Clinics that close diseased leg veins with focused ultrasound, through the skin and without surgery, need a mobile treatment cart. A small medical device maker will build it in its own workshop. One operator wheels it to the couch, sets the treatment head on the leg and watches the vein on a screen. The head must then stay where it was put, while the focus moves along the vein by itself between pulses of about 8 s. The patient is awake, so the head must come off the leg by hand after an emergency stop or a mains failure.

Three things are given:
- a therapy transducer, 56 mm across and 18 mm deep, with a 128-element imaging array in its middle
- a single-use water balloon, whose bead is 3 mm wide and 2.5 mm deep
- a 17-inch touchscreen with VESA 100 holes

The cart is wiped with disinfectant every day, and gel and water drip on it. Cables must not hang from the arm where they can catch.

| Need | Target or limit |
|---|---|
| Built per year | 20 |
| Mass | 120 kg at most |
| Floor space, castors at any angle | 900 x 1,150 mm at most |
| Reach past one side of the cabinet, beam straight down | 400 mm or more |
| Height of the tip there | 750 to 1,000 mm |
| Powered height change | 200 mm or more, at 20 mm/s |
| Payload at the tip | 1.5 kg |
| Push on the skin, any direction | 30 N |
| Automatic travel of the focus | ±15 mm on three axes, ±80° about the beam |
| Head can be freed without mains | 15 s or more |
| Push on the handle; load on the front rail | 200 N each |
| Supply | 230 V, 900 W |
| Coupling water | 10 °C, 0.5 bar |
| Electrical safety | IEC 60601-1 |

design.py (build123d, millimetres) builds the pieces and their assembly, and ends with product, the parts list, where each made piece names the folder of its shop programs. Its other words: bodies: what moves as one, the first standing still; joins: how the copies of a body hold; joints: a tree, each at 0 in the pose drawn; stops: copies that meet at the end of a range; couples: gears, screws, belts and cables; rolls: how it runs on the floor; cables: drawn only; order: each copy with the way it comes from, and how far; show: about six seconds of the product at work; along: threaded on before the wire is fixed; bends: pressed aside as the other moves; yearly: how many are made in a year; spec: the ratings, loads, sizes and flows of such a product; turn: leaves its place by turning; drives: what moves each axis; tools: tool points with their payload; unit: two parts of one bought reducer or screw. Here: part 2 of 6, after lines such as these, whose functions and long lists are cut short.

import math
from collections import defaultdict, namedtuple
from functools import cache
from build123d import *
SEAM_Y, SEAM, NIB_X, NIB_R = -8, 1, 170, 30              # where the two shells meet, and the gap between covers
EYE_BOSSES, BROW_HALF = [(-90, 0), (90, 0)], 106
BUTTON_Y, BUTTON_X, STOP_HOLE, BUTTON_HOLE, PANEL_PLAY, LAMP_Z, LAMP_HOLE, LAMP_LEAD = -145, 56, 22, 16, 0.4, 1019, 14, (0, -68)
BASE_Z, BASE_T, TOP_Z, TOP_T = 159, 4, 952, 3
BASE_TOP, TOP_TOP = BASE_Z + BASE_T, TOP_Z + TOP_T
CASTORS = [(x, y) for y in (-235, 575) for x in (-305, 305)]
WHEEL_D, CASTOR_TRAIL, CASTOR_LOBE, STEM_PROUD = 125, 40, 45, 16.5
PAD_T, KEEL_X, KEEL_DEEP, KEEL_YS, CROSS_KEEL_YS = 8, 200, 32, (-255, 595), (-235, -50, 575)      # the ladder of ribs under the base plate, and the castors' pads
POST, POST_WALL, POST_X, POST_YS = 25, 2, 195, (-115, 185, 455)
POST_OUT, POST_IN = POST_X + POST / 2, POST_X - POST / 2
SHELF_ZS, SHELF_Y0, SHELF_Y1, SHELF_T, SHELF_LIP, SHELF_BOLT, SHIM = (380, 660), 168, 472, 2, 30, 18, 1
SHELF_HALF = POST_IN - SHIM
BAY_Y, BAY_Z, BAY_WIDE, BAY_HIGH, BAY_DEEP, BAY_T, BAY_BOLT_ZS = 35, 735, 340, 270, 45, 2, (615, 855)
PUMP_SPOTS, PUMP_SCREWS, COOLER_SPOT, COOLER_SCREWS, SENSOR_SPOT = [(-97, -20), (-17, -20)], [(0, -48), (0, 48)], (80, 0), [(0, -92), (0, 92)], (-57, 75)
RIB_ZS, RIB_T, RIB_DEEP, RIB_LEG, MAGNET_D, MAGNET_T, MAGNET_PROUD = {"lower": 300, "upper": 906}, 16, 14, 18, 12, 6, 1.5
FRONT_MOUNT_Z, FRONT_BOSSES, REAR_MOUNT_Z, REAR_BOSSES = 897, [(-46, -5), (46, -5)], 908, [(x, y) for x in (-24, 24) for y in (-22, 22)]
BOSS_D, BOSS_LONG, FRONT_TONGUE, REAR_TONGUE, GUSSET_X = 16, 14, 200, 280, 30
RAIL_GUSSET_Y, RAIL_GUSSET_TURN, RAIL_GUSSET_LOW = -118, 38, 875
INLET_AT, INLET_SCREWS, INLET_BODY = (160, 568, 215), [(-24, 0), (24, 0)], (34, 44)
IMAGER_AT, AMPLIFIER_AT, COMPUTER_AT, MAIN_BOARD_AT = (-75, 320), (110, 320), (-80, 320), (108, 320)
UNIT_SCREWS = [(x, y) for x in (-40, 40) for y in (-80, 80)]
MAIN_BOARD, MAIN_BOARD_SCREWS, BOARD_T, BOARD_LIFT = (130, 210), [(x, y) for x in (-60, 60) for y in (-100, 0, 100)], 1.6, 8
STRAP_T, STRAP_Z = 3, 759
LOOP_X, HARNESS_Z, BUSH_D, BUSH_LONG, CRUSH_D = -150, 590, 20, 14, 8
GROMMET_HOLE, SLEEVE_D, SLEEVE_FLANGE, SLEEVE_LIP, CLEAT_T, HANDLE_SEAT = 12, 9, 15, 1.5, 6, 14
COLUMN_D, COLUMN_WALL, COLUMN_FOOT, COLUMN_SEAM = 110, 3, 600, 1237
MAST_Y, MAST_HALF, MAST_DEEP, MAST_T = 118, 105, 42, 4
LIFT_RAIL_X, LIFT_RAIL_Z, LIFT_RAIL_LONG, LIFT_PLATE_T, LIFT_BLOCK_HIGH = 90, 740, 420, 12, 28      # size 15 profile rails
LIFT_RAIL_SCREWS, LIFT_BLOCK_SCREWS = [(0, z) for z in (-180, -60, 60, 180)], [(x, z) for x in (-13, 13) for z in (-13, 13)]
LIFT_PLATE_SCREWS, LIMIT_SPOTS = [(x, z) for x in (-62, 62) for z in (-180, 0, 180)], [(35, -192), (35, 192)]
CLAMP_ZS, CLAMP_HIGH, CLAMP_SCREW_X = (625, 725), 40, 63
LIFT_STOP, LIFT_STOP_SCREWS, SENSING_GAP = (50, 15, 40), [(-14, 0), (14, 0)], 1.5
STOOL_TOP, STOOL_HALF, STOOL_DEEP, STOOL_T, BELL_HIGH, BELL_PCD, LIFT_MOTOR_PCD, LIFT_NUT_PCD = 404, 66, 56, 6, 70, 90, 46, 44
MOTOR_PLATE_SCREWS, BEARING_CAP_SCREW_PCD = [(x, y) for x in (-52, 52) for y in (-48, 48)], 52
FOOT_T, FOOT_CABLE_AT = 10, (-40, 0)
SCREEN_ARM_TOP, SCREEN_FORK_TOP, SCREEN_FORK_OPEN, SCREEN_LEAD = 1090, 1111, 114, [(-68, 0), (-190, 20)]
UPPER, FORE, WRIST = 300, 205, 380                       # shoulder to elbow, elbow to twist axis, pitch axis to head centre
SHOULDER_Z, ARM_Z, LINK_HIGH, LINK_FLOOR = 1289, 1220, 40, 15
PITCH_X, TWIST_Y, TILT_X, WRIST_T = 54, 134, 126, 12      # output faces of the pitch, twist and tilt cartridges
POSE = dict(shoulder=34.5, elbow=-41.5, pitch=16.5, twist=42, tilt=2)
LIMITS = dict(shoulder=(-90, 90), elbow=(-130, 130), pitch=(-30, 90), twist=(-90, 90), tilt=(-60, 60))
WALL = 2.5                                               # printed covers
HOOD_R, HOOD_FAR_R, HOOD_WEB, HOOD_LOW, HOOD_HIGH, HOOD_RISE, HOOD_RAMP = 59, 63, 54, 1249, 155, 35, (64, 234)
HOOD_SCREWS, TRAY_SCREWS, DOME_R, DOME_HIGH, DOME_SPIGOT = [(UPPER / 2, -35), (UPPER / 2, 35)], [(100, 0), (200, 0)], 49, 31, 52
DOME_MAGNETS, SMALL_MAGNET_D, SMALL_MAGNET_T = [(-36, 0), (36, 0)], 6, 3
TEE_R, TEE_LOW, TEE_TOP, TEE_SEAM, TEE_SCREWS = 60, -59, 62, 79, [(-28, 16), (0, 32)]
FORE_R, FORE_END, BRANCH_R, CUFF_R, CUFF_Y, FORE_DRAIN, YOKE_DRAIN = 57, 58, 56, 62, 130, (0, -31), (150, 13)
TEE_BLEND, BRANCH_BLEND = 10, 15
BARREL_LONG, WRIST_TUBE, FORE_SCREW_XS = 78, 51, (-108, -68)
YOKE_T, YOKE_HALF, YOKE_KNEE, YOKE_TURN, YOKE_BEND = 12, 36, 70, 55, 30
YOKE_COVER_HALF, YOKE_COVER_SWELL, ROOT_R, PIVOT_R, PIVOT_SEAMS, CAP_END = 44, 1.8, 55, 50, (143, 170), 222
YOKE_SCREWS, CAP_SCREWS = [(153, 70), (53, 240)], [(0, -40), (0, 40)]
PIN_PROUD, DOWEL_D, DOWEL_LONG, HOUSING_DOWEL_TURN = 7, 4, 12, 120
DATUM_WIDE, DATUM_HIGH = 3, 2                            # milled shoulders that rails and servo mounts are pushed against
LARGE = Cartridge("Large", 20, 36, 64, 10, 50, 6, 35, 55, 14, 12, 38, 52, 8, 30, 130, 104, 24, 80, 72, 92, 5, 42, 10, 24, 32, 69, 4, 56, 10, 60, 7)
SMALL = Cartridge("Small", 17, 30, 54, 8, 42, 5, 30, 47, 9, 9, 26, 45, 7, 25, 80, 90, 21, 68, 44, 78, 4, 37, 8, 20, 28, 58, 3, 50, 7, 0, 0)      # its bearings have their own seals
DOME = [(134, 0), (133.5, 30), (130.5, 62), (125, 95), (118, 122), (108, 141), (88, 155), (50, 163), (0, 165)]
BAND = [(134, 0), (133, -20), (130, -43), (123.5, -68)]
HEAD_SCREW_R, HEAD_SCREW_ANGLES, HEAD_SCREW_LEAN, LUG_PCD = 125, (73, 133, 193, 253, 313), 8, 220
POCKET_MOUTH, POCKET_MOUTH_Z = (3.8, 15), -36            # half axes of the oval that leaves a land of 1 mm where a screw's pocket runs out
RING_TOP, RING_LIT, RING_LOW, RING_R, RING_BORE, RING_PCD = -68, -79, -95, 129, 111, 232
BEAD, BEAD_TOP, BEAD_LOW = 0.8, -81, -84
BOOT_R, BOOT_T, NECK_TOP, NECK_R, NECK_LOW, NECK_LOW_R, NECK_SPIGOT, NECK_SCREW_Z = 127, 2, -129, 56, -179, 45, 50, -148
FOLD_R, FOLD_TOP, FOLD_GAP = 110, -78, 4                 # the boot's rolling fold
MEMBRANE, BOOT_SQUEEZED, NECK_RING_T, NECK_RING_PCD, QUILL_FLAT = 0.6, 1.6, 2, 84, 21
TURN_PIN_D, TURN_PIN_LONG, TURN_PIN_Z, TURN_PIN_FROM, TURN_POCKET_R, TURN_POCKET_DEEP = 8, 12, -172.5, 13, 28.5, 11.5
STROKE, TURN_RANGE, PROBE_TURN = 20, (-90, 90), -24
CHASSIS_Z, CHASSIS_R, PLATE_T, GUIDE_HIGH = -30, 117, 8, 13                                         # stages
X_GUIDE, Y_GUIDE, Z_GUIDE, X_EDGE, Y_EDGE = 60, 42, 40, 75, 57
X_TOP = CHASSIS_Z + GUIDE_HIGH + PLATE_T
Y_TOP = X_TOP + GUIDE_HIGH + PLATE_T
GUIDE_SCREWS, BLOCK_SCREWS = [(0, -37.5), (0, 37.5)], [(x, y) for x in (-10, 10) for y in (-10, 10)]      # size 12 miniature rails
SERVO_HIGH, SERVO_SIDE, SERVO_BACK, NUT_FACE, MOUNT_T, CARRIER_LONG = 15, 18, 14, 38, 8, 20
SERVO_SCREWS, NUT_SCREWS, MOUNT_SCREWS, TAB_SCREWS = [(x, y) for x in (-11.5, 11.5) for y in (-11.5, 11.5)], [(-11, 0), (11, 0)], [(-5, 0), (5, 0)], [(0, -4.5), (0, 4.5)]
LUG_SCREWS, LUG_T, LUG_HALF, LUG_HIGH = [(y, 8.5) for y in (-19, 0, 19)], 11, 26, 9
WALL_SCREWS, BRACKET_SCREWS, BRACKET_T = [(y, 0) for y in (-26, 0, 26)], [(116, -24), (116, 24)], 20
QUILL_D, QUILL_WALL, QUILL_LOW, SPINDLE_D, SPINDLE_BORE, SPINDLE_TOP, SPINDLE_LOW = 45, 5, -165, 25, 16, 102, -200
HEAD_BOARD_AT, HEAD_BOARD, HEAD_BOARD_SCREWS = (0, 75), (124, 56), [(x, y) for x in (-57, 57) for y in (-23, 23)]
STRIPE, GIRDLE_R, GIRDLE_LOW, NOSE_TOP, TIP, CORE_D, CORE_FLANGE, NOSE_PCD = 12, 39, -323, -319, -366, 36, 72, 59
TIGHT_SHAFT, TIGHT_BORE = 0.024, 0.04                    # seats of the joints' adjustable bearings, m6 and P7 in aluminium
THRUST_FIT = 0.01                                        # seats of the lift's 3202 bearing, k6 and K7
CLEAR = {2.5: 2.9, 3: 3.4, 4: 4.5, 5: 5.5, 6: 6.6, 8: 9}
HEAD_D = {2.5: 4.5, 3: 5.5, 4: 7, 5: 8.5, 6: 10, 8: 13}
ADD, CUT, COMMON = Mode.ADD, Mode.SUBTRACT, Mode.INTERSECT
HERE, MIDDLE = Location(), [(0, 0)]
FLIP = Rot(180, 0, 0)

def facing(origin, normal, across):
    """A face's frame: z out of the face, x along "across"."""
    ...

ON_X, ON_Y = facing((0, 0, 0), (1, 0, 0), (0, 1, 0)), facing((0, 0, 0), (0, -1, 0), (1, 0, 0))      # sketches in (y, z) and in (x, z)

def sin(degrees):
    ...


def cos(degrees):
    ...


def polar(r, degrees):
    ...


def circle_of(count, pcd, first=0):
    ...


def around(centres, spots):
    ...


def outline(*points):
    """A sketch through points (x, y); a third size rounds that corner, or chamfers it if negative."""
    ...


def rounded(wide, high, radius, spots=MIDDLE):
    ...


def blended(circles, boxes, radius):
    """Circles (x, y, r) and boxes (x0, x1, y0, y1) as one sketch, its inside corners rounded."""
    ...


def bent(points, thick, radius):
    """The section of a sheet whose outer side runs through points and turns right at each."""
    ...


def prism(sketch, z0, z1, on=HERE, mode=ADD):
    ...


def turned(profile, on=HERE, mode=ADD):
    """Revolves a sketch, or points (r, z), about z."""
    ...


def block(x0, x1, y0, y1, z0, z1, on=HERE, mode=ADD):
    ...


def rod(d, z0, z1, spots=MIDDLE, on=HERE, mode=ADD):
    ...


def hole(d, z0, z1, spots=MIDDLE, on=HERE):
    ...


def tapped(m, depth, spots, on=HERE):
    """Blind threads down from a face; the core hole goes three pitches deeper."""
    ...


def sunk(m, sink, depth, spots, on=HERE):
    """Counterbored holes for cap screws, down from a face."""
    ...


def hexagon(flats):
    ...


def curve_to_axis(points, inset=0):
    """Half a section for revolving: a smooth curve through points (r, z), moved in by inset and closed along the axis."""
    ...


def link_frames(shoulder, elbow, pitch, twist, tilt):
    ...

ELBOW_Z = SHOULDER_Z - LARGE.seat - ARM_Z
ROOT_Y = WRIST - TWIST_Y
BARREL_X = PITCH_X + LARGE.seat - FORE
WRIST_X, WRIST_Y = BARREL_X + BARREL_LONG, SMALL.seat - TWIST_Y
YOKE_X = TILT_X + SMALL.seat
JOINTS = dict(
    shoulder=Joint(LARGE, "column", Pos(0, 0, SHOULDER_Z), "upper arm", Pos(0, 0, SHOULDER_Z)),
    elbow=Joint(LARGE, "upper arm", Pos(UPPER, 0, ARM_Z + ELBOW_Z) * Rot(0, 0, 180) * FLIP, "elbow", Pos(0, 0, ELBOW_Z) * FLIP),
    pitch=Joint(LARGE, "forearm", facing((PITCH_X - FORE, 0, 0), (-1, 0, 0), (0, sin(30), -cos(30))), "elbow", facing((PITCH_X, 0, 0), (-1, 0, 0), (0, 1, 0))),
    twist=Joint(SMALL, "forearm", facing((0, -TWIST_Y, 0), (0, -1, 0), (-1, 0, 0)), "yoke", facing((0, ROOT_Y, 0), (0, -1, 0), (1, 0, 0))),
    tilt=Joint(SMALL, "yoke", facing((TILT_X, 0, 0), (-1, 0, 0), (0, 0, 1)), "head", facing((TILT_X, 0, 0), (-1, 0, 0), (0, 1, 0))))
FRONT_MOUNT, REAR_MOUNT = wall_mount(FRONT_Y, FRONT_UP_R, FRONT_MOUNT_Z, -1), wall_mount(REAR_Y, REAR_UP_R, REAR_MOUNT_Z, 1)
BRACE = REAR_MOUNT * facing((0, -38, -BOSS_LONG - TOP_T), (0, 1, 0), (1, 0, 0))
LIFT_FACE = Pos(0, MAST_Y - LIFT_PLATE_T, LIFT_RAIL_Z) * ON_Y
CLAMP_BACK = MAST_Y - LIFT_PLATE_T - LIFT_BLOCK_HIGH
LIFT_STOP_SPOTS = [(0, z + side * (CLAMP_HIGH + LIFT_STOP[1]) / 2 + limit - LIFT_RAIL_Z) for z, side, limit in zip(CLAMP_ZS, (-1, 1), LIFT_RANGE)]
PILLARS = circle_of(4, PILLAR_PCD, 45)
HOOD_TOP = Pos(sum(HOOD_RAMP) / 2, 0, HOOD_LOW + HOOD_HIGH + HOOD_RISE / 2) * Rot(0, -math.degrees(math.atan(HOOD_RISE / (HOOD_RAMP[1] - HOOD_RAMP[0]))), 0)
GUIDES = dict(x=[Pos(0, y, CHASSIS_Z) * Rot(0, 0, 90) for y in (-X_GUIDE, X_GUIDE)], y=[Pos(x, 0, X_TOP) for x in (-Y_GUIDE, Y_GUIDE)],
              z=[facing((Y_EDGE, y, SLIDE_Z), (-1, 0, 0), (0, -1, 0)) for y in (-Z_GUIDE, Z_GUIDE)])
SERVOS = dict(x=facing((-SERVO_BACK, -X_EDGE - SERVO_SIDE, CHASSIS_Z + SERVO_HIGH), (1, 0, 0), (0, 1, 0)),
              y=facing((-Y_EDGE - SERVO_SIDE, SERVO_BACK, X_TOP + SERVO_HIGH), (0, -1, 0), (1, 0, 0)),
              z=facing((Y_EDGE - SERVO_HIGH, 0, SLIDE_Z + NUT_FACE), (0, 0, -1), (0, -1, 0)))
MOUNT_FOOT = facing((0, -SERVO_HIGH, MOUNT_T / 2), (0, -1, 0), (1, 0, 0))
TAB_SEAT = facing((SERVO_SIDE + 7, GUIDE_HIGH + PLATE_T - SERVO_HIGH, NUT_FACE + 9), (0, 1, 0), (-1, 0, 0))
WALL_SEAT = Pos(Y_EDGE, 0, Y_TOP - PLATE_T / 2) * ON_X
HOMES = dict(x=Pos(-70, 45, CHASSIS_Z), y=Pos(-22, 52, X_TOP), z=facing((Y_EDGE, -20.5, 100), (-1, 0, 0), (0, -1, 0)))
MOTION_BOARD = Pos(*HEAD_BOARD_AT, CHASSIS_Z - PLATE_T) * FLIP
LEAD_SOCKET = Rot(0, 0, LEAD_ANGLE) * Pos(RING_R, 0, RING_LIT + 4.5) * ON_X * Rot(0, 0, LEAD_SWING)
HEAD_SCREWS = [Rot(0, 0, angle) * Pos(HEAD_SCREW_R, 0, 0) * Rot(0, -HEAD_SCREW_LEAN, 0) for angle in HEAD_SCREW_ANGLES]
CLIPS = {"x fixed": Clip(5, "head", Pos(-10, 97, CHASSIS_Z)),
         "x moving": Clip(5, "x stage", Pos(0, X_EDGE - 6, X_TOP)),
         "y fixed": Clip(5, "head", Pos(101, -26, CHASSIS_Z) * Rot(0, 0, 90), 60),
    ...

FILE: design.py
@cache
def make_side_keel():
    """Runs under a row of posts from one castor's pad to the other; drawn in (y, z) of the cart."""
    (y0, y1), low = KEEL_YS, BASE_Z - KEEL_DEEP
    with BuildPart() as part:
        prism(outline((y0, BASE_Z), (y0, low, 12), (y1, low, 12), (y1, BASE_Z)), 0, BASE_T)
    return part.part


@cache
def make_cross_keel():
    """Drawn in (x, z) of the cart."""
    with BuildPart() as part:
        block(-KEEL_X, KEEL_X, BASE_Z - KEEL_DEEP, BASE_Z, 0, BASE_T)
    return part.part


@cache
def make_castor_pad():
    """Welded all round under a corner of the base plate, it leads a knock on the castor into the keels; its origin is the stem."""
    reach = CASTORS[-1][0] - KEEL_X - BASE_T
    with BuildPart() as part:
        prism(outline((-reach, -20), (-30, -20, 20), (0, -36, 24), (36, -14, 24), (32, 18, 24), (-reach, 95)), -PAD_T / 2, PAD_T / 2)
        hole(13, -PAD_T / 2, PAD_T / 2)
    return part.part


POST_HOLE_ZS = sorted([z - SHELF_BOLT for z in SHELF_ZS] + list(BAY_BOLT_ZS))


@cache
def make_post():
    """Its outer wall, toward +x, has the wide holes for the crush sleeves."""
    with BuildPart() as part:
        prism(rounded(POST, POST, 3), BASE_TOP, TOP_Z)
        prism(rounded(POST - 2 * POST_WALL, POST - 2 * POST_WALL, 1), BASE_TOP, TOP_Z, mode=CUT)
        hole(CLEAR[5], -POST, 0, [(0, z) for z in POST_HOLE_ZS], ON_X)
        hole(CRUSH_D + 0.2, 0, POST, [(0, z) for z in POST_HOLE_ZS], ON_X)
    return part.part


@cache
def make_top_plate():
    tips, knees = [], []
    for mount, drop in ((FRONT_MOUNT, 28), (REAR_MOUNT, 42)):
        tip, up = (mount * Pos(0, -drop, -BOSS_LONG)).position, Plane(mount).y_dir
        knee = tip + up * ((TOP_TOP - tip.Z) / up.Z)
        tips.append((tip.Y, tip.Z))
        knees.append((knee.Y, TOP_TOP))
    x, y0, y1 = POST_OUT + 6, POST_YS[0] - 48, POST_YS[2] + 20
    half = [(FRONT_TONGUE / 2, -300), (FRONT_TONGUE / 2, y0 - 8, 5), (x, y0 + 28, 8), (x, y1, 8), (REAR_TONGUE / 2, y1 + 60, 20), (REAR_TONGUE / 2, 700)]
    with BuildPart() as part:
        prism(bent([tips[0], *knees, tips[1]], TOP_T, 3), -x, x, ON_X)
        prism(outline(*half, *[(-across, *rest) for across, *rest in half[::-1]]), 800, TOP_TOP, mode=COMMON)
        hole(COLUMN_D + 6, TOP_Z, TOP_TOP)
        prism(rounded(320, 220, 25, [(0, 315)]), TOP_Z, TOP_TOP, mode=CUT)
        prism(rounded(70, 190, 20, [(-135, 5), (135, 5)]), TOP_Z, TOP_TOP, mode=CUT)
        hole(CLEAR[6], TOP_Z, TOP_TOP, PILLARS)
        hole(STOP_HOLE + PANEL_PLAY, TOP_Z, TOP_TOP, [(0, BUTTON_Y)])
        hole(BUTTON_HOLE + PANEL_PLAY, TOP_Z, TOP_TOP, [(-BUTTON_X, BUTTON_Y), (BUTTON_X, BUTTON_Y)])
        hole(GROMMET_HOLE, TOP_Z, TOP_TOP, [LAMP_LEAD, SCREEN_LEAD[0]])
        hole(10, -BOSS_LONG - TOP_T, -BOSS_LONG, FRONT_BOSSES, FRONT_MOUNT)
        hole(10, -BOSS_LONG - TOP_T, -BOSS_LONG, REAR_BOSSES, REAR_MOUNT)
    return part.part


@cache
def make_handle_brace():
    """Ties the top plate's rear tongue to the rear posts."""
    w, reach = REAR_TONGUE / 2, round((BRACE.inverse() * Pos(0, POST_YS[2], BRACE.position.Z)).position.Y)
    with BuildPart() as part:
        prism(outline((-w, 0), (w, 0), (POST_IN, reach - 8), (POST_IN, reach + 10), (-POST_IN, reach + 10), (-POST_IN, reach - 8)), 0, TOP_T)
        prism(outline((25 - w, 18, 10), (w - 25, 18, 10), (POST_IN - 45, reach - 12, 8), (45 - POST_IN, reach - 12, 8)), 0, TOP_T, mode=CUT)
    return part.part


@cache
def make_handle_gusset():
    """Drawn in (y, z) of the cart."""
    low, foot, high = [at.position for at in (BRACE * Pos(0, 0, TOP_T), BRACE * Pos(0, 18, TOP_T), BRACE * Pos(0, 0, 72))]
    with BuildPart() as part:
        prism(outline((foot.Y, foot.Z), (low.Y, low.Z), (high.Y, high.Z), (high.Y - 9, TOP_Z), (high.Y - 45, TOP_Z)), 0, TOP_T)
    return part.part


def rail_gusset_frame(side):
    """At a front post, with x toward the top plate's front tongue and y up."""
    toward = Vector(-side * cos(RAIL_GUSSET_TURN), -sin(RAIL_GUSSET_TURN), 0)
    return facing((side * POST_IN, RAIL_GUSSET_Y, 0), toward.cross(Vector(0, 0, 1)), toward) * Pos(0, 0, -TOP_T * (side < 0))


@cache
def make_rail_gusset():
    """Ties the top plate's front tongue, which carries the rail, to a front post."""
    back = Plane(FRONT_MOUNT * Pos(0, 0, -BOSS_LONG - TOP_T))
    edge = lambda z: ((RAIL_GUSSET_Y - back.origin.Y + (z - back.origin.Z) * back.z_dir.Z / back.z_dir.Y) / sin(RAIL_GUSSET_TURN), z)
    with BuildPart() as part:
        prism(outline((0, TOP_Z), (0, RAIL_GUSSET_LOW - 8), edge(RAIL_GUSSET_LOW), edge(TOP_Z - 8), (edge(TOP_Z)[0] - 8, TOP_Z)), 0, TOP_T)
    return part.part


@cache
def make_weld_boss():
    with BuildPart() as part:
        turned([(3, 0), (BOSS_D / 2, 0, -0.5), (BOSS_D / 2, -BOSS_LONG), (4.9, -BOSS_LONG), (4.9, -BOSS_LONG - TOP_T, -0.5), (3, -BOSS_LONG - TOP_T)])
    return part.part


@cache
def make_mast():
    y1 = MAST_Y + MAST_DEEP
    with BuildPart() as part:
        prism(bent([(MAST_HALF, y1), (MAST_HALF, MAST_Y), (-MAST_HALF, MAST_Y), (-MAST_HALF, y1)], MAST_T, 4), BASE_TOP, TOP_Z)
        prism(rounded(120, 250, 25, [(0, 350)]), -MAST_Y - MAST_T, -MAST_Y, ON_Y, CUT)
        prism(rounded(76, 140, 20, [(0, LIFT_RAIL_Z + z) for z in (-90, 90)]), -MAST_Y - MAST_T, -MAST_Y, ON_Y, CUT)
        hole(10, -LIFT_PLATE_T - MAST_T, -LIFT_PLATE_T, LIFT_PLATE_SCREWS, LIFT_FACE)
    return part.part


@cache
def make_stool_leg():
    """Drawn in (y, z) of the cart."""
    with BuildPart() as part:
        block(-STOOL_DEEP, STOOL_DEEP, BASE_TOP, STOOL_TOP - 2 * STOOL_T, 0, MAST_T)
        prism(rounded(64, 150, 20, [(0, 275)]), 0, MAST_T, mode=CUT)
    return part.part


@cache
def make_stool_top():
    with BuildPart() as part:
        prism(rounded(2 * STOOL_HALF + 6, 2 * STOOL_DEEP + 6, 3), 0, STOOL_T)
        prism(rounded(80, 80, 6), 0, STOOL_T, mode=CUT)
        hole(6, 0, STOOL_T, MOTOR_PLATE_SCREWS)
    return part.part


@cache
def make_motor_plate():
    """Its wide holes let the lead screw be set under the column's nut."""
    with BuildPart() as part:
        prism(rounded(2 * STOOL_HALF, 2 * STOOL_DEEP + 6, 3), 0, STOOL_T)
        hole(9, 0, STOOL_T, MOTOR_PLATE_SCREWS)
        hole(28.4, 0, STOOL_T)
        hole(CLEAR[5], 0, STOOL_T, circle_of(4, LIFT_MOTOR_PCD))
        hole(5, 0, STOOL_T, circle_of(4, BELL_PCD, 45))
    return part.part


@cache
def make_harness_plate():
    """Holds the fixed end of the harness's hanging loop."""
    y0, y1 = POST_YS[0] + POST / 2, POST_YS[1] - POST / 2
    with BuildPart() as part:
        prism(outline((-POST_X - 9, y0), (-POST_X + 9, y0), (LOOP_X + 18, -18, 12), (LOOP_X + 18, 18, 12), (-POST_X + 9, y1), (-POST_X - 9, y1)), 0, TOP_T)
        hole(BUSH_D, 0, TOP_T, [(LOOP_X, 0)])
    return part.part


@cache
def make_strap():
    with BuildPart() as part:
        prism(rounded(2 * POST_X, 36, 2), 0, STRAP_T)
        hole(CLEAR[4], 0, STRAP_T, around([(0, 4)], EYE_BOSSES))
    return part.part


@cache
def make_inlet_plate():
    with BuildPart() as part:
        prism(outline((-36, BASE_TOP - INLET_AT[2]), (36, BASE_TOP - INLET_AT[2]), (36, 34, 5), (-36, 34, 5)), 0, TOP_T)
        prism(rounded(INLET_BODY[0] + 0.6, INLET_BODY[1] + 0.6, 2), 0, TOP_T, mode=CUT)
        hole(3, 0, TOP_T, INLET_SCREWS)
    return part.part


@cache
def make_shelf(level):
    """Its top lies at z = 0. It slides in with play between the posts, and shims then fill the gaps."""
    with BuildPart() as part:
        prism(bent([(-SHELF_HALF, -SHELF_LIP), (-SHELF_HALF, 0), (SHELF_HALF, 0), (SHELF_HALF, -SHELF_LIP)], SHELF_T, 2), -SHELF_Y1, -SHELF_Y0, ON_Y)
        hole(6.4, -POST_X, POST_X, [(y, -SHELF_BOLT) for y in POST_YS[1:]], ON_X)
        hole(CLEAR[4], -SHELF_T, 0, around([IMAGER_AT, AMPLIFIER_AT] if level == 0 else [COMPUTER_AT], UNIT_SCREWS))
        if level:
            hole(4.2, -SHELF_T, 0, around([MAIN_BOARD_AT], MAIN_BOARD_SCREWS))
        prism(rounded(18, 200, 8, [(28, 320)]), -SHELF_T, 0, mode=CUT)
    return part.part


BAY_BOLTS = [(y - BAY_Y, z - BAY_Z) for y in POST_YS[:2] for z in BAY_BOLT_ZS]


@cache
def make_pump_bay():
    x, y, gap = BAY_WIDE / 2, BAY_HIGH / 2, 5
    with BuildPart() as part:
        prism(bent([(x, BAY_DEEP), (x, 0), (-x, 0), (-x, BAY_DEEP)], BAY_T, 2), gap - y, y - gap, ON_Y)
        prism(bent([(y + 6, BAY_DEEP), (y + 6, 0), (-y - 6, 0), (-y - 6, BAY_DEEP)], BAY_T, 2), gap - x, x - gap, ON_X)
        hole(CLEAR[5], 0, BAY_T, BAY_BOLTS)
        prism(rounded(67, 79, 4, PUMP_SPOTS), 0, BAY_T, mode=CUT)
        prism(rounded(85, 165, 4, [COOLER_SPOT]), 0, BAY_T, mode=CUT)
        hole(BUTTON_HOLE + PANEL_PLAY, 0, BAY_T, [SENSOR_SPOT])
        hole(10, 0, BAY_T, [(POST_YS[1] - BAY_Y, SHELF_ZS[1] - SHELF_BOLT - BAY_Z)])
        hole(CLEAR[4], 0, BAY_T, around(PUMP_SPOTS, PUMP_SCREWS) + around([COOLER_SPOT], COOLER_SCREWS))
    return part.part


@cache
def make_castor_cap():
    """Its magnet holds on the end of the castor's stem."""
    with BuildPart() as part:
        turned([(CASTOR_LOBE - 4, 0), (CASTOR_LOBE - 1, 0), (CASTOR_LOBE - 4, 27, 16), (0, 27), (0, 24), (CASTOR_LOBE - 7, 24, 13)])
        rod(27, 1, 25)
        prism(hexagon(18.6), 1, STEM_PROUD, mode=CUT)
        hole(MAGNET_D + 0.2, 1, STEM_PROUD + MAGNET_T)
    return part.part


# ---------------------------------------------------------------- lift
@cache
def make_lift_plate():
    """Its front face lies at z = 0."""
    with BuildPart() as part:
        prism(rounded(2 * MAST_HALF - 8, LIFT_RAIL_LONG, 6), -LIFT_PLATE_T, 0)
        for side in (-1, 1):
            block(side * (LIFT_RAIL_X - 7.5 - DATUM_WIDE), side * (LIFT_RAIL_X - 7.5), 10 - LIFT_RAIL_LONG / 2, LIFT_RAIL_LONG / 2 - 10, 0, DATUM_HIGH)
        prism(rounded(84, 130, 16, [(0, -80), (0, 80)]), -LIFT_PLATE_T, 0, mode=CUT)
        hole(4, -LIFT_PLATE_T, 0, around([(-LIFT_RAIL_X, 0), (LIFT_RAIL_X, 0)], LIFT_RAIL_SCREWS))
        hole(3, -LIFT_PLATE_T, 0, LIMIT_SPOTS)
        hole(6, -LIFT_PLATE_T, 0, around(LIFT_STOP_SPOTS, LIFT_STOP_SCREWS))
        sunk(6, 6, LIFT_PLATE_T, LIFT_PLATE_SCREWS)
    return part.part


@cache
def make_lift_stop():
    """Takes the motor's full force if a limit switch fails."""
    wide, high, deep = LIFT_STOP
    with BuildPart() as part:
        block(-wide / 2, wide / 2, -high / 2, high / 2, 0, deep)
        sunk(6, 10, deep, LIFT_STOP_SCREWS, Pos(0, 0, deep))
    return part.part


CLAMP_SCREWS = [(-CLAMP_SCREW_X, 0), (CLAMP_SCREW_X, 0)]
SADDLE_SCREWS, SADDLE_EAR, CAP_EAR = around([(-LIFT_RAIL_X, 0), (LIFT_RAIL_X, 0)], LIFT_BLOCK_SCREWS), 15, 16


@cache
def make_column_saddle():
    x, y = LIFT_RAIL_X + 19, CLAMP_BACK - SADDLE_EAR
    with BuildPart() as part:
        prism(outline((-71, 1), (71, 1), (71, y - 22), (62, y - 13, 9), (62, y, 9), (x, y), (x, CLAMP_BACK), (-x, CLAMP_BACK), (-x, y), (-62, y, 9), (-62, y - 13, 9), (-71, y - 22)), -CLAMP_HIGH / 2, CLAMP_HIGH / 2)
        hole(COLUMN_D, -CLAMP_HIGH, CLAMP_HIGH)
        hole(CLEAR[4], -CLAMP_BACK, -y, SADDLE_SCREWS, ON_Y)
        tapped(6, 16, CLAMP_SCREWS, Pos(0, 1, 0) * ON_Y)
    return part.part


@cache
def make_column_cap():
    with BuildPart() as part:
        prism(blended([(0, 0, COLUMN_D / 2 + 8)], [(-71, 71, -CAP_EAR, CAP_EAR)], 9), -CLAMP_HIGH / 2, CLAMP_HIGH / 2)
        block(-80, 80, -1, 80, -CLAMP_HIGH, CLAMP_HIGH, mode=CUT)
        hole(COLUMN_D, -CLAMP_HIGH, CLAMP_HIGH)
        sunk(6, 18, 30, CLAMP_SCREWS, Pos(0, -CAP_EAR - 14, 0) * ON_Y)
    return part.part


@cache
def make_column_tube():
    with BuildPart() as part:
        rod(COLUMN_D, COLUMN_FOOT, COLUMN_SEAM)
        hole(COLUMN_D - 2 * COLUMN_WALL, COLUMN_FOOT, COLUMN_SEAM)
    return part.part


SPIGOT_R = COLUMN_D / 2 - COLUMN_WALL - 0.1


@cache
def make_column_head():
    top, r = SHOULDER_Z - LARGE.seat - COLUMN_SEAM, LARGE.body / 2
    with BuildPart() as part:
        turned([(r, -8, -0.5), (SPIGOT_R, -8, -1), (SPIGOT_R, 0), (COLUMN_D / 2, 0, -1), (COLUMN_D / 2, top, -0.5), (r, top, -1)])
        tapped(LARGE.m, 12, circle_of(6, LARGE.pcd, 30), Pos(0, 0, top))
        hole(DOWEL_D - 0.01, top - DOWEL_LONG / 2 - 3, top, [housing_dowel(LARGE)])
    return part.part


@cache
def make_column_foot():
    with BuildPart() as part:
        turned([(15, -FOOT_T, -0.5), (COLUMN_D / 2, -FOOT_T, -0.5), (COLUMN_D / 2, 0, -1), (SPIGOT_R, 0), (SPIGOT_R, 4, -1), (15, 4, -0.5)])
        hole(5, -FOOT_T, 4, circle_of(4, LIFT_NUT_PCD, 45))
        hole(BUSH_D, -FOOT_T, 4, [FOOT_CABLE_AT])
    return part.part


@cache
def make_thrust_bell():
    """Carries the lead screw's bearing over the coupling."""
    seat = (35 - THRUST_FIT) / 2                                        # 3202 bearing
    with BuildPart() as part:
        turned([(30, 0, -0.5), (52, 0, -0.5), (52, 8, -0.5), (36, 8), (36, BELL_HIGH, -4), (seat, BELL_HIGH, -0.5), (seat, BELL_HIGH - 16), (15, BELL_HIGH - 16), (15, 47), (30, 47)])
        hole(CLEAR[5], 0, 8, circle_of(4, BELL_PCD, 45))
        tapped(4, 9, circle_of(3, BEARING_CAP_SCREW_PCD), Pos(0, 0, BELL_HIGH))
        hole(12, 20, 40, [(0, 16), (0, 38)], ON_Y)                      # for the key of the coupling's two screws
    return part.part


@cache
def make_bearing_cap():
    """Keeps the thrust bearing down when the screw pulls."""
    with BuildPart() as part:
        rod(64, 0, TOP_T)
        hole(30, 0, TOP_T)
        hole(CLEAR[4], 0, TOP_T, circle_of(3, BEARING_CAP_SCREW_PCD))
    return part.part


# ---------------------------------------------------------------- joint cartridges
FLAT, FACE_SEAL_Z = 2, -6                                # depth of the flat on a shaft's tail, and the O-ring in the rim of its face


def thread_span(c):
    return -c.second - c.wide, -c.second - c.wide - c.nut_t - 1


def housing_dowel(c):
    return polar(c.pcd / 2, HOUSING_DOWEL_TURN)


def inner_ring_d(bore, outside):
    return bore + 0.3 * (outside - bore)


@cache
def make_joint_shaft(c):
    (top, low), r, seat, step = thread_span(c), c.journal / 2, (c.journal + TIGHT_SHAFT) / 2, inner_ring_d(c.journal, c.race) / 2 - 0.25
    pilot, rim = c.pilot / 2 - 0.01, c.face_d / 2
    groove = [(rim, FACE_SEAL_Z + 1.4), (rim - 0.7, FACE_SEAL_Z + 1.4), (rim - 0.7, FACE_SEAL_Z - 1.4), (rim, FACE_SEAL_Z - 1.4)] if c.seal_d else []
    with BuildPart() as part:
        turned([(c.bore / 2, 3, -1), (pilot, 3, -0.5), (pilot, 0), (rim, 0, -0.5), *groove, (rim, -c.face_t, -0.5), (step, -c.face_t), (step, -c.first), (seat, -c.first),
                (seat, top + 3), (r - 1.2, top + 3), (r - 1.2, top), (r, top), (r, low, -1), (c.tail / 2 - 0.01, low), (c.tail / 2 - 0.01, -c.end, -0.5), (c.bore / 2, -c.end, -1)])
        block(c.tail / 2 - FLAT, c.tail, -c.tail, c.tail, -c.end, -c.length - 0.5, mode=CUT)
        hole(c.face_m, -c.face_t, 0, circle_of(6, c.face_pcd))
        hole(DOWEL_D - 0.01, -c.face_t, 0, [polar(c.face_pcd / 2, 30)])
    return part.part


@cache
def make_joint_housing(c):
    """A lip seal in the large one's tail keeps the rollers' grease from the brake."""
    seat, body, rib = (c.race - TIGHT_BORE) / 2, c.body / 2 - 0.05, c.race / 2 - 3
    mouth = [(c.seal_d / 2, -c.length, -0.5), (c.seal_d / 2, c.seal_t - c.length), (seat + 1, c.seal_t - c.length)] if c.seal_d else [(seat + 1, -c.length, -0.5)]
    with BuildPart() as part:
        turned([(c.face_d / 2 + 1, -2, -0.5), (c.flange_d / 2, -2, -0.5), (c.flange_d / 2, -c.seat, -0.5), (body, -c.seat), (body, -c.length, -1), *mouth,
                (seat + 1, -c.second - c.wide), (seat, -c.second - c.wide, -0.5), (seat, -c.second), (rib, -c.second), (rib, -c.first - c.wide), (seat, -c.first - c.wide),
                (seat, -c.face_t - 1, -0.5), (c.face_d / 2 + 1, -c.face_t - 1)])
        sunk(c.m, c.seat - 2 - 2 * c.m, c.seat, circle_of(6, c.pcd, 30), Pos(0, 0, -2))
        hole(c.pin_d - 0.02, PIN_PROUD - c.pin_long - 3.5, -2, [(c.pin_r, 0)])
        hole(DOWEL_D + 0.02, -c.seat, -2, [housing_dowel(c)])
        tapped(c.brake_m, 2.5 * c.brake_m, circle_of(3, c.brake_pcd, 60), Pos(0, 0, -c.length) * FLIP)
    return part.part


def housing_seat(name, depth, through):
    """The bore, the threads and the dowel's hole that take a cartridge's housing."""
    c, on = JOINTS[name].size, JOINTS[name].seat * Pos(0, 0, -JOINTS[name].size.seat)
    hole(c.body, -depth, 0, on=on)
    hole(c.m, -depth, 0, circle_of(6, c.pcd, 30), on) if through else tapped(c.m, 12, circle_of(6, c.pcd, 30), on)
    hole(DOWEL_D - 0.01, -depth if through else -DOWEL_LONG / 2 - 3, 0, [housing_dowel(c)], on)


def shaft_seat(name, thick):
    """What meets a cartridge's output face: pilot, cable way, screw and dowel holes, and the arc slot for the stop pin."""
    j, (low, high) = JOINTS[name], LIMITS[name]
    c, links = j.size, link_frames(**{**POSE, name: (low + high) / 2})
    pin = ((links[j.carrier] * j.face).inverse() * links[j.holder] * j.seat * Pos(c.pin_r, 0, 0)).position
    spare = math.degrees(0.25 / c.pin_r)
    with BuildSketch() as slot:
        with BuildLine(mode=Mode.PRIVATE):
            arc = CenterArc((0, 0), c.pin_r, math.degrees(math.atan2(pin.Y, pin.X)) - (high - low) / 2 + spare, high - low - 2 * spare)
        SlotArc(arc, c.pin_d + 0.5)
    prism(slot.sketch, 0, 6, j.face, CUT)
    hole(c.pilot, 0, 4, on=j.face)
    hole(c.bore + 6, 0, thick, on=j.face)
    hole(CLEAR[c.face_m], 0, thick, circle_of(6, c.face_pcd), j.face)
    hole(DOWEL_D + 0.02, 0, thick, [polar(c.face_pcd / 2, 30)], j.face)


# ---------------------------------------------------------------- arm links
LINK_TOP = SHOULDER_Z + LINK_HIGH


@cache
def make_upper_link():
    r, floor = LARGE.flange_d / 2, SHOULDER_Z + 6
    with BuildPart() as part:
        prism(blended([(0, 0, r), (UPPER, 0, r)], [(0, UPPER, -42, 42)], 20), SHOULDER_Z, LINK_TOP)
        hole(76, SHOULDER_Z + LINK_FLOOR, LINK_TOP)
        prism(rounded(88, 72, 12, [(UPPER / 2 - 52, 0), (UPPER / 2 + 52, 0)]), floor, LINK_TOP, mode=CUT)
        shaft_seat("shoulder", LINK_FLOOR)
        housing_seat("elbow", LINK_HIGH, False)
        tapped(4, 10, HOOD_SCREWS, Pos(0, 0, LINK_TOP))
        hole(4, SHOULDER_Z, floor, TRAY_SCREWS)
    return part.part


def trim_leg(sketch, thick, on):
    """Cuts one leg of an angle to its outline, from its outer face."""
    with BuildSketch() as waste:
        Rectangle(500, 500)
        add(sketch, mode=CUT)
    prism(waste.sketch, -thick - 0.5, 0, on, CUT)


@cache
def make_elbow_bracket():
    r, t = 50, LINK_FLOOR
    with BuildPart() as part:
        prism(outline((-r - 1, ELBOW_Z), (PITCH_X, ELBOW_Z), (PITCH_X, -r - 1), (PITCH_X - t, -r - 1), (PITCH_X - t, ELBOW_Z - t), (-r - 1, ELBOW_Z - t)), -r - 1, r + 1, ON_Y)
        trim_leg(blended([(0, 0, r)], [(0, 90, -27, 27)], 10), t, Pos(0, 0, ELBOW_Z))
        trim_leg(blended([(0, 0, r)], [(-27, 27, 0, 90)], 10), t, Pos(PITCH_X, 0, 0) * ON_X)
        shaft_seat("elbow", t)
        shaft_seat("pitch", t)
        hole(3, ELBOW_Z - t, ELBOW_Z, TEE_SCREWS + [(x, -y) for x, y in TEE_SCREWS])
    return part.part


BARREL = Pos(BARREL_X, 0, 0) * ON_X


@cache
def make_forearm_barrel():
    """Its axis is z, its face for the cartridge at z = 0."""
    r, bore, back = LARGE.flange_d / 2, LARGE.body / 2, BARREL.inverse()
    seat = back * JOINTS["pitch"].seat * Pos(0, 0, -LARGE.seat)
    with BuildPart() as part:
        turned([(bore, 0, -1), (r, 0, -0.5), (r, BARREL_LONG, -0.5), (bore, BARREL_LONG, -0.5)])
        tapped(LARGE.m, 12, circle_of(6, LARGE.pcd, 30), seat)
        hole(DOWEL_D - 0.01, -DOWEL_LONG / 2 - 3, 0, [housing_dowel(LARGE)], seat)
        tapped(5, 12, circle_of(4, LARGE.pcd, 45), Pos(0, 0, BARREL_LONG))
        hole(3, -r - 1, r + 1, [(x, 0) for x in FORE_SCREW_XS], back)
    return part.part

@cache
def make_wrist_bracket():
    """A closed tube round the twist cartridge, joined to the barrel's flange by a short throat."""
    r, end, t, half = LARGE.flange_d / 2, SMALL.flange_d / 2, WRIST_T, 20
    with BuildPart() as part:
        prism(outline((WRIST_X, r + 1), (WRIST_X, WRIST_Y), (end + 1, WRIST_Y), (end + 1, WRIST_Y + WRIST_TUBE), (WRIST_X + t, WRIST_Y + WRIST_TUBE), (WRIST_X + t, r + 1)), -r - 1, r + 1)
        trim_leg(blended([(0, 0, r)], [(0, 150, -half, half), (-WRIST_Y - WRIST_TUBE, 150, -70, 70)], 4), t, facing((WRIST_X, 0, 0), (-1, 0, 0), (0, -1, 0)))
        trim_leg(blended([(0, 0, end)], [(-90, 0, -half, half)], 10), WRIST_TUBE, Pos(0, WRIST_Y, 0) * ON_Y)
        hole(LARGE.body, BARREL_LONG, BARREL_LONG + t, on=BARREL)
        hole(CLEAR[5], BARREL_LONG, BARREL_LONG + t, circle_of(4, LARGE.pcd, 45), BARREL)
        housing_seat("twist", WRIST_TUBE, False)
    return part.part


def yoke_line(back, out, swell=0):
    """The two knees of a line that runs beside the yoke in plan, from the twist axis to the tilt axis; swell moves its slant outward."""
    slant = (YOKE_KNEE, ROOT_Y - YOKE_T / 2), ((back - ROOT_Y) + (out - YOKE_X - YOKE_T)) / 2 + YOKE_T / 2 + swell
    reach = slant[0][0] * sin(YOKE_TURN) + slant[0][1] * cos(YOKE_TURN) + slant[1]
    return [((reach - back * cos(YOKE_TURN)) / sin(YOKE_TURN), back), (out, (reach - out * sin(YOKE_TURN)) / cos(YOKE_TURN))]


YOKE_KNEES = yoke_line(ROOT_Y, YOKE_X + YOKE_T)
YOKE_WINDOW = facing((Vector(YOKE_KNEES[0]) + Vector(YOKE_KNEES[1])) / 2, (sin(YOKE_TURN), cos(YOKE_TURN), 0), (cos(YOKE_TURN), -sin(YOKE_TURN), 0))


@cache
def make_yoke():
    root, end, out = 50, SMALL.flange_d / 2, YOKE_X + YOKE_T
    with BuildPart() as part:
        prism(bent([(0, ROOT_Y), *YOKE_KNEES, (out, 0)], YOKE_T, YOKE_BEND), -YOKE_HALF, YOKE_HALF)
        rod(2 * root, -ROOT_Y, YOKE_T - ROOT_Y, on=ON_Y)
        rod(2 * end, YOKE_X, out, on=ON_X)
        prism(rounded(100, 18, 8.9), -YOKE_T - 2, 2, YOKE_WINDOW, CUT)
        shaft_seat("twist", YOKE_T)
        housing_seat("tilt", YOKE_T, True)
        hole(3, YOKE_X, out, CAP_SCREWS, ON_X)
        for on in (Pos(0, 0, YOKE_HALF), Pos(0, 0, -YOKE_HALF) * FLIP):
            tapped(3, 8, [(x, y if on.position.Z > 0 else -y) for x, y in YOKE_SCREWS], on)
    return part.part


def hood_plan(inset):
    return blended([(0, 0, HOOD_R - inset), (UPPER, 0, HOOD_FAR_R - inset)], [(0, UPPER, inset - HOOD_WEB, HOOD_WEB - inset)], 14 + inset)


def hood_side(low, high):
    """What lies between two copies of the hood's stepped line, seen from the side (x, z)."""
    line = lambda z: [(-100, z), (HOOD_RAMP[0], z, 40), (HOOD_RAMP[1], z + HOOD_RISE, 40), (UPPER + 100, z + HOOD_RISE)]
    return outline(*line(HOOD_LOW + low), *line(HOOD_LOW + high)[::-1])


def hood_body(inset):
    with BuildPart() as part:
        prism(hood_plan(inset), HOOD_LOW - 50, HOOD_LOW + 300)
        prism(hood_side(-inset, HOOD_HIGH - inset), -100, 100, ON_Y, COMMON)
        top = [f for f in part.faces() if f.normal_at().Z > 0.9]
        fillet([e for f in top for e in f.edges() if abs(e.center().Y) > 1 or not HOOD_RAMP[0] - 10 < e.center().X < HOOD_RAMP[1] + 10], 4.5 - inset)
    return part.part


@cache
def make_arm_hood():
    with BuildPart() as bosses:
        rod(13, LINK_TOP, HOOD_LOW + 300, HOOD_SCREWS)
        block(-100, 100, -100, 100, -1, 300, HOOD_TOP, CUT)
    with BuildPart() as part:
        add(hood_body(0))
        add(hood_body(WALL), mode=CUT)
        add(bosses.part)
        sunk(4, 300, 304, HOOD_SCREWS, Pos(0, 0, LINK_TOP + 304))
        hole(DOME_SPIGOT, -10, 5, on=HOOD_TOP)
        rod(SMALL_MAGNET_D + 4, -SMALL_MAGNET_T - 2, -1, DOME_MAGNETS, HOOD_TOP)
        hole(SMALL_MAGNET_D + 0.2, -SMALL_MAGNET_T, 1, DOME_MAGNETS, HOOD_TOP)
    return part.part


@cache
def make_domed_cap():
    """Two magnets hold it over the hood's screws."""
    ball, r = (DOME_R ** 2 + DOME_HIGH ** 2) / (2 * DOME_HIGH), DOME_SPIGOT / 2 - 0.3
    centre = Pos(0, 0, DOME_HIGH - ball)
    with BuildPart() as part:
        with Locations(centre):
            Sphere(ball)
            Sphere(ball - WALL, mode=CUT)
        split(bisect_by=Plane.XY)
        with BuildPart():
            turned([(r - 2, -5), (r, -5, -1), (r, DOME_HIGH), (r - 2, DOME_HIGH)])
            rod(SMALL_MAGNET_D + 4, 0, DOME_HIGH, DOME_MAGNETS)
            with Locations(centre):
                Sphere(ball - 1, mode=COMMON)
        hole(SMALL_MAGNET_D + 0.2, 0, SMALL_MAGNET_T, DOME_MAGNETS)
    return part.part


@cache
def make_arm_tray():
    """Closes the hood from below."""
    with BuildPart() as part:
        prism(hood_side(0.5, 0.5 + WALL), WALL + 0.5 - HOOD_WEB, HOOD_WEB - WALL - 0.5, ON_Y)
        block(30, UPPER - 40, -100, 100, HOOD_LOW - 10, SHOULDER_Z, mode=COMMON)
        hole(2 * HOOD_R - 2 * WALL + 1, HOOD_LOW, SHOULDER_Z)
        hole(2 * TEE_R + 4, HOOD_LOW, SHOULDER_Z, [(UPPER, 0)])
        rod(13, HOOD_LOW, SHOULDER_Z, TRAY_SCREWS)
        prism(hood_side(-50, 0.5), -100, 100, ON_Y, CUT)
        sunk(4, 56, 60, TRAY_SCREWS, Pos(0, 0, SHOULDER_Z - 60) * FLIP)
    return part.part


def tee_body(inset):
    with BuildPart() as part:
        rod(2 * (TEE_R - inset), -100, 100, on=Rot(0, 0, 180))
        rod(2 * (FORE_R - inset), 0, TEE_SEAM - SEAM / 2 + inset, on=Rot(90, 0, 0) * ON_X)
        fillet(part.edges().filter_by(GeomType.BSPLINE), TEE_BLEND + inset)
        block(-100, 100, -100, 100, TEE_LOW + inset, TEE_TOP + inset, mode=COMMON)
        if not inset:
            chamfer(part.faces().sort_by(Axis.Z)[0].edges(), 1.5)
    return part.part


@cache
def make_elbow_cover(side):
    spots = [(x, side * y) for x, y in TEE_SCREWS]
    with BuildPart() as part:
        add(tee_body(0))
        add(tee_body(WALL), mode=CUT)
        block(-100, 100, 0.15 * side, 100 * side, -100, 100, mode=COMMON)
        rod(10, TEE_LOW + 1, ELBOW_Z - LINK_FLOOR, spots)
        hole(CLEAR[3], TEE_LOW, ELBOW_Z, spots)
        hole(6.5, TEE_LOW, ELBOW_Z - LINK_FLOOR - 4, spots)
    return part.part


def forearm_body(inset):
    x0, r = TEE_SEAM + SEAM / 2 - FORE - inset, BRANCH_R - inset
    with BuildPart() as part:
        turned([(0, x0), (FORE_R - inset, x0), (FORE_R - inset, FORE_END + 4 - inset, 20 - inset), (0, FORE_END + 4 - inset)], ON_X)
        cuff = [(CUFF_R, CUFF_Y - 16, 10), (CUFF_R, CUFF_Y - SEAM / 2, 3), (0, CUFF_Y - SEAM / 2)] if not inset else [(CUFF_R - inset, CUFF_Y - 15), (CUFF_R - inset, CUFF_Y - inset - 1), (r - 3, CUFF_Y - inset - 1), (r - 3, CUFF_Y), (0, CUFF_Y)]
        turned([(0, 0), (r, 0), (r, CUFF_Y - 30 + inset / 2, 20), *cuff], ON_Y)
        fillet(part.edges().filter_by(GeomType.BSPLINE), BRANCH_BLEND + inset)
    return part.part


@cache
def make_forearm_cover(side):
    spots, seat = [(x, 0) for x in FORE_SCREW_XS], LARGE.flange_d / 2
    with BuildPart() as part:
        add(forearm_body(0))
        add(forearm_body(WALL), mode=CUT)
        block(-200, 200, -200, 200, 0.3 * side, 100 * side, mode=COMMON)
        rod(11, side * seat, side * (FORE_R - 1.5), spots)
        hole(CLEAR[3], 0, side * 100, spots)
        hole(6.5, side * (seat + 2.5), side * 100, spots)
        if side < 0:
            hole(6, -100, 0, [FORE_DRAIN])
    return part.part


def yoke_body(inset):
    back, (inner, outer) = WRIST - CUFF_Y - SEAM / 2, PIVOT_SEAMS
    inner, half = inner + SEAM / 2, YOKE_COVER_HALF - inset
    side = lambda y, x, swell, radius: [(0, y), *[(*knee, radius) for knee in yoke_line(y, x, swell)], (x, 0)]
    wide = outer - inner
    with BuildPart() as band:
        prism(outline(*side(back - inset, outer - inset, YOKE_COVER_SWELL, 25 + wide - inset), *side(back - wide + inset, inner + inset, -YOKE_COVER_SWELL, 25 + inset)[::-1]), -half, half)
        fillet([e for e in band.edges() if abs(e.center().Z) > half - 0.1 and min(e.center().X, e.center().Y) > 1], 10 - inset)
    with BuildPart() as part:
        add(band.part)
        turned([(0, -back + inset), (ROOT_R - inset, -back + inset), (ROOT_R - inset, 22 - back - inset / 2, 25 - inset), (30, 50 - back - inset, 30 - inset), (0, 50 - back - inset)], ON_Y)
        rod(2 * (PIVOT_R - inset), inner + inset, outer - inset, on=ON_X)
    return part.part


@cache
def make_yoke_cover(side):
    with BuildPart() as part:
        add(yoke_body(0))
        add(yoke_body(WALL), mode=CUT)
        hole(SMALL.flange_d + 3, -ROOT_Y - 10, -ROOT_Y + 1, on=ON_Y)
        hole(SMALL.flange_d + 3, TILT_X, YOKE_X, on=ON_X)
        hole(2 * (PIVOT_R - WALL) - 1, YOKE_X + YOKE_T, CAP_END, on=ON_X)
        block(YOKE_X + YOKE_T, CAP_END, 0, PIVOT_R - 1, -9, 9, mode=CUT)      # for the harness, under the cap's rim
        block(-100, 200, -100, 300, 0.15 * side, 100 * side, mode=COMMON)
        rod(10, side * YOKE_HALF, side * (YOKE_COVER_HALF - 1.5), YOKE_SCREWS)
        hole(CLEAR[3], side * (YOKE_HALF - 1), side * 100, YOKE_SCREWS)
        hole(6.5, side * (YOKE_HALF + 4), side * 100, YOKE_SCREWS)
        if side < 0:
            hole(5, -100, -YOKE_HALF, [YOKE_DRAIN])
    return part.part


@cache
def make_pivot_cap():
    """Its axis is z, counted from the head's centre."""
    low, r, foot = PIVOT_SEAMS[1] + SEAM, PIVOT_R, YOKE_X + YOKE_T
    with BuildPart() as part:
        turned([(r, low), (r - 0.5, CAP_END, 7), (0, CAP_END), (0, CAP_END - WALL), (r - 0.5 - WALL, CAP_END - WALL, 4.5), (r - WALL, low)])
        rod(9.5, foot, CAP_END - 1, CAP_SCREWS)
        sunk(3, CAP_END - foot - 4, CAP_END - foot, CAP_SCREWS, Pos(0, 0, CAP_END))
    return part.part


# ---------------------------------------------------------------- head
LUGS, RING_SCREWS = circle_of(4, LUG_PCD, 45), circle_of(6, RING_PCD)
CHASSIS_LOW = CHASSIS_Z - PLATE_T


def head_shell(profile, up):
    """One half of the head, with its half of the boss round the tilt axis."""
    with BuildPart() as part:
        for inset, mode in ((0, ADD), (WALL, CUT)):
            with BuildPart(mode=mode):
                turned(curve_to_axis(profile, inset), Rot(0, 0, 180))
                turned([(0, 100), (PIVOT_R + 9 - inset, 100), (PIVOT_R + 6 - inset, 122), (PIVOT_R - inset, 135, 10), (PIVOT_R - inset, PIVOT_SEAMS[0] - SEAM / 2 + inset), (0, PIVOT_SEAMS[0] - SEAM / 2 + inset)], ON_X)
        block(-200, 200, -200, 200, 0.2 * up, 200 * up, mode=COMMON)
    return part.part


@cache
def make_head_dome():
    with BuildPart() as part:
        add(head_shell(DOME, 1))
        for angle, screw in zip(HEAD_SCREW_ANGLES, HEAD_SCREWS):
            prism(outline((HEAD_SCREW_R - 4.5, 0.2), (DOME[0][0] - 1.5, 0.2), (DOME[0][0] - 2, 34), (HEAD_SCREW_R - 6.5, 16)), -4.5, 4.5, Rot(0, 0, angle) * ON_Y)
            hole(2.8, -1, 13, on=screw)
    return part.part


@cache
def make_head_band():
    with BuildSketch() as mouth:
        with Locations((0, POCKET_MOUTH_Z)):
            Ellipse(*POCKET_MOUTH)
    with BuildPart() as part:
        add(head_shell(BAND, -1))
        turned([(RING_BORE + 1, RING_TOP), (BAND[-1][0] - 1, RING_TOP), (BAND[-1][0] - 1, RING_TOP + WALL), (RING_BORE + 1, RING_TOP + WALL)])
        with BuildPart():
            for screw in HEAD_SCREWS:
                rod(12.5, -64, 2, on=screw)
            for k in range(len(LUGS)):
                block(LUG_PCD / 2 - 6, 140, -6, 6, CHASSIS_LOW - 12, CHASSIS_LOW, Rot(0, 0, 45 + 90 * k))
            turned(curve_to_axis([(r, z + 0.2) for r, z in BAND], 1), mode=COMMON)
        for screw in HEAD_SCREWS:
            hole(3.8, -10, 2, on=screw)
            hole(8, -66, -4, on=screw)
            prism(mouth.sketch, 0, 10, screw * ON_X, CUT)
        hole(2.8, CHASSIS_LOW - 12, CHASSIS_LOW, LUGS)
        hole(CLEAR[3], RING_TOP, RING_TOP + WALL, RING_SCREWS)
    return part.part


LAMP_BOARD_R = (98, 120)


@cache
def make_light_ring():
    seat, r = RING_TOP - BOARD_T, BOOT_R - BOOT_T + 0.03
    with BuildPart() as part:
        turned([(RING_BORE, seat), (LAMP_BOARD_R[1] + 0.3, seat), (LAMP_BOARD_R[1] + 0.3, RING_TOP), (RING_R, RING_TOP, -2), (RING_R, RING_LIT), (r, RING_LIT),
                (r, BEAD_TOP), (r - BEAD, BEAD_TOP), (r - BEAD, BEAD_LOW), (r, BEAD_LOW), (r, RING_LOW, 7), (RING_BORE, RING_LOW, -1)])
        tapped(3, 10, RING_SCREWS, Pos(0, 0, seat))
        hole(6, RING_BORE - RING_R - 1, 1, on=LEAD_SOCKET)
    return part.part


@cache
def make_boot():
    """Soft silicone, clamped at both rims. The fold inside its outer rim unrolls as the stages move: 100 mm of skin span the 96 mm to their farthest corner, so that it is not stretched."""
    r, t, low, heel, skin = BOOT_R, BOOT_T, RING_LOW - BOOT_T, NECK_R + 6, MEMBRANE
    outer, inner, crest = FOLD_R - skin, FOLD_R - skin - FOLD_GAP, FOLD_GAP / 2 - 0.2
    with BuildPart() as part:
        turned([(r, RING_LIT), (r, low, 7 + t), (outer, low, 1.6), (outer, FOLD_TOP - skin, crest), (inner, FOLD_TOP - skin, crest), (inner, low - 2, 3 + skin), (heel, NECK_TOP, 12),
                (NECK_SPIGOT, NECK_TOP), (NECK_SPIGOT, NECK_TOP + t), (NECK_R, NECK_TOP + t), (NECK_R + 1.5, NECK_TOP + skin), (heel - 0.2, NECK_TOP + skin, 12 - skin),
                (inner - skin, low - 1.7, 3), (inner - skin, FOLD_TOP, crest + skin), (FOLD_R, FOLD_TOP, crest + skin), (FOLD_R, RING_LOW, 0.5), (r - t, RING_LOW, 7),
                (r - t, BEAD_LOW + 0.1), (r - t - BEAD + 0.1, BEAD_LOW + 0.1), (r - t - BEAD + 0.1, BEAD_TOP - 0.1), (r - t, BEAD_TOP - 0.1), (r - t, RING_LIT)])
    return part.part


NECK_FACE, NECK_RING_SCREWS = NECK_TOP + BOOT_SQUEEZED, circle_of(4, NECK_RING_PCD, 45)


@cache
def make_neck():
    """The pocket in its underside, stops the probe's turn."""
    with BuildSketch() as pocket:
        Circle(TURN_POCKET_R)
        split(bisect_by=Plane((0, -TURN_PIN_D / 2, 0), z_dir=(0, 1, 0)))
        fillet(pocket.vertices().group_by(Axis.Y)[0], 2.6)
    with BuildPart() as part:
        turned([(QUILL_D / 2 + 0.1, NECK_FACE, -0.5), (NECK_SPIGOT, NECK_FACE, -0.5), (NECK_SPIGOT, NECK_TOP), (NECK_R, NECK_TOP), (NECK_R, NECK_TOP - 4), (NECK_LOW_R, NECK_LOW, 4), (CORE_D / 2 + 1, NECK_LOW, -0.5),
                (CORE_D / 2 + 1, QUILL_LOW), (QUILL_D / 2 + 0.1, QUILL_LOW)])
        prism(pocket.sketch, NECK_LOW, NECK_LOW + TURN_POCKET_DEEP, Rot(0, 0, PROBE_TURN), CUT)
        hole(6, -NECK_R, -20, [(0, NECK_SCREW_Z)], ON_Y)
        tapped(3, 9, NECK_RING_SCREWS, Pos(0, 0, NECK_FACE))
    return part.part


@cache
def make_neck_ring():
    """Squeezes the boot's inner rim by a fifth."""
    with BuildPart() as part:
        rod(2 * NECK_R - 2, 0, NECK_RING_T)
        hole(NECK_RING_PCD - 16, 0, NECK_RING_T)
        hole(CLEAR[3], 0, NECK_RING_T, NECK_RING_SCREWS)
    return part.part


# ---------------------------------------------------------------- stages
def spots_on(plate, frames, spots):
    """Where spots of other frames lie on a plate."""
    return [((p := (plate.inverse() * on * Pos(x, y, 0)).position).X, p.Y) for on in frames for x, y in spots]


def carry_stage(axis, plate):
    """Shoulders and holes on a plate, whose top lies at z = 0 of its frame, for the rails, the servo's mount and the home switch of the next stage."""
    middle = sum((guide.position for guide in GUIDES[axis]), Vector()) / 2
    for guide in GUIDES[axis]:
        inward = math.copysign(1, (guide.inverse() * Pos(middle)).position.X)
        block(6 * inward, (6 + DATUM_WIDE) * inward, -42, 42, 0, DATUM_HIGH, guide)
    block(-11, 11, -SERVO_HIGH, DATUM_HIGH - SERVO_HIGH, MOUNT_T, MOUNT_T + DATUM_WIDE, SERVOS[axis])
    hole(3, -PLATE_T, 0, spots_on(plate, GUIDES[axis], GUIDE_SCREWS) + spots_on(plate, [HOMES[axis]], MIDDLE), plate)
    for x, y in spots_on(plate, [SERVOS[axis] * MOUNT_FOOT], MOUNT_SCREWS):
        sunk(3, 3, PLATE_T, MIDDLE, plate * Pos(x, y, -PLATE_T) * FLIP)


def clip_holes(body):
    """Threads through a plate for the clips of its body."""
    for clip in CLIPS.values():
        if clip.body == body:
            hole(4, -PLATE_T, 0, on=clip.seat)


def ride_stage(axis, plate):
    """Holes in a plate for the blocks that it rides on and for its nut's carrier."""
    sunk(3, 3.5, PLATE_T, spots_on(plate, GUIDES[axis], BLOCK_SCREWS), plate)
    hole(3, -PLATE_T, 0, spots_on(plate, [SERVOS[axis] * TAB_SEAT], TAB_SCREWS), plate)


@cache
def make_head_bracket():
    with BuildPart() as part:
        rod(92, TILT_X - BRACKET_T, TILT_X, on=ON_X)
        block(0, 200, -50, 50, -50, CHASSIS_Z, mode=CUT)
        hole(54, TILT_X - BRACKET_T, TILT_X - YOKE_T, on=ON_X)
        shaft_seat("tilt", YOKE_T)
        tapped(5, 10, BRACKET_SCREWS, Pos(0, 0, CHASSIS_Z) * FLIP)
    return part.part


@cache
def make_chassis():
    top, way = Pos(0, 0, CHASSIS_Z), QUILL_D + 2 * STROKE + 6
    with BuildPart() as part:
        prism(blended([(0, 0, CHASSIS_R)], [(0, 122, -30, 30)], 8), CHASSIS_LOW, CHASSIS_Z)
        prism(rounded(way, way, 22), CHASSIS_LOW, CHASSIS_Z, mode=CUT)
        prism(rounded(34, 84, 14, [(78, 0)]), CHASSIS_LOW, CHASSIS_Z, mode=CUT)
        prism(rounded(34, 60, 14, [(-82, 0)]), CHASSIS_LOW, CHASSIS_Z, mode=CUT)
        carry_stage("x", top)
        hole(CLEAR[5], -PLATE_T, 0, BRACKET_SCREWS, top)
        hole(3.8, -PLATE_T, 0, LUGS, top)
        hole(3, -PLATE_T, 0, HEAD_BOARD_SCREWS, MOTION_BOARD)
        clip_holes("head")
    return part.part


@cache
def make_x_plate():
    top = Pos(0, 0, X_TOP)
    with BuildPart() as part:
        prism(outline((-52, -X_EDGE, 6), (52, -X_EDGE, 6), (52, X_EDGE, 6), (-52, X_EDGE, 6), (-52, 24, 8), (-91, 24, 5), (-91, -4, 5), (-52, -4, 8)), -PLATE_T, 0, top)
        prism(rounded(QUILL_D + 5, QUILL_D + 2 * STROKE + 4, 22), -PLATE_T, 0, top, CUT)
        ride_stage("x", top)
        carry_stage("y", top)
        clip_holes("x stage")
    return part.part


@cache
def make_y_plate():
    top = Pos(0, 0, Y_TOP)
    with BuildPart() as part:
        prism(outline((-Y_EDGE, -46, 4), (-34, -46, 4), (-20, -34, 10), (Y_EDGE, -34), (Y_EDGE, 34), (-Y_EDGE, 34, 12)), -PLATE_T, 0, top)
        hole(QUILL_D + 4, -PLATE_T, 0, on=top)
        block(Y_EDGE - LUG_T, Y_EDGE, -LUG_HALF, LUG_HALF, 0, LUG_HIGH, top)
        ride_stage("y", top)
        hole(HEAD_D[3] + 1, 0, LUG_HIGH, spots_on(top, GUIDES["y"], BLOCK_SCREWS), top)
        tapped(4, 10, WALL_SCREWS, WALL_SEAT)
        hole(4, -LUG_T, 0, LUG_SCREWS, WALL_SEAT)
    return part.part
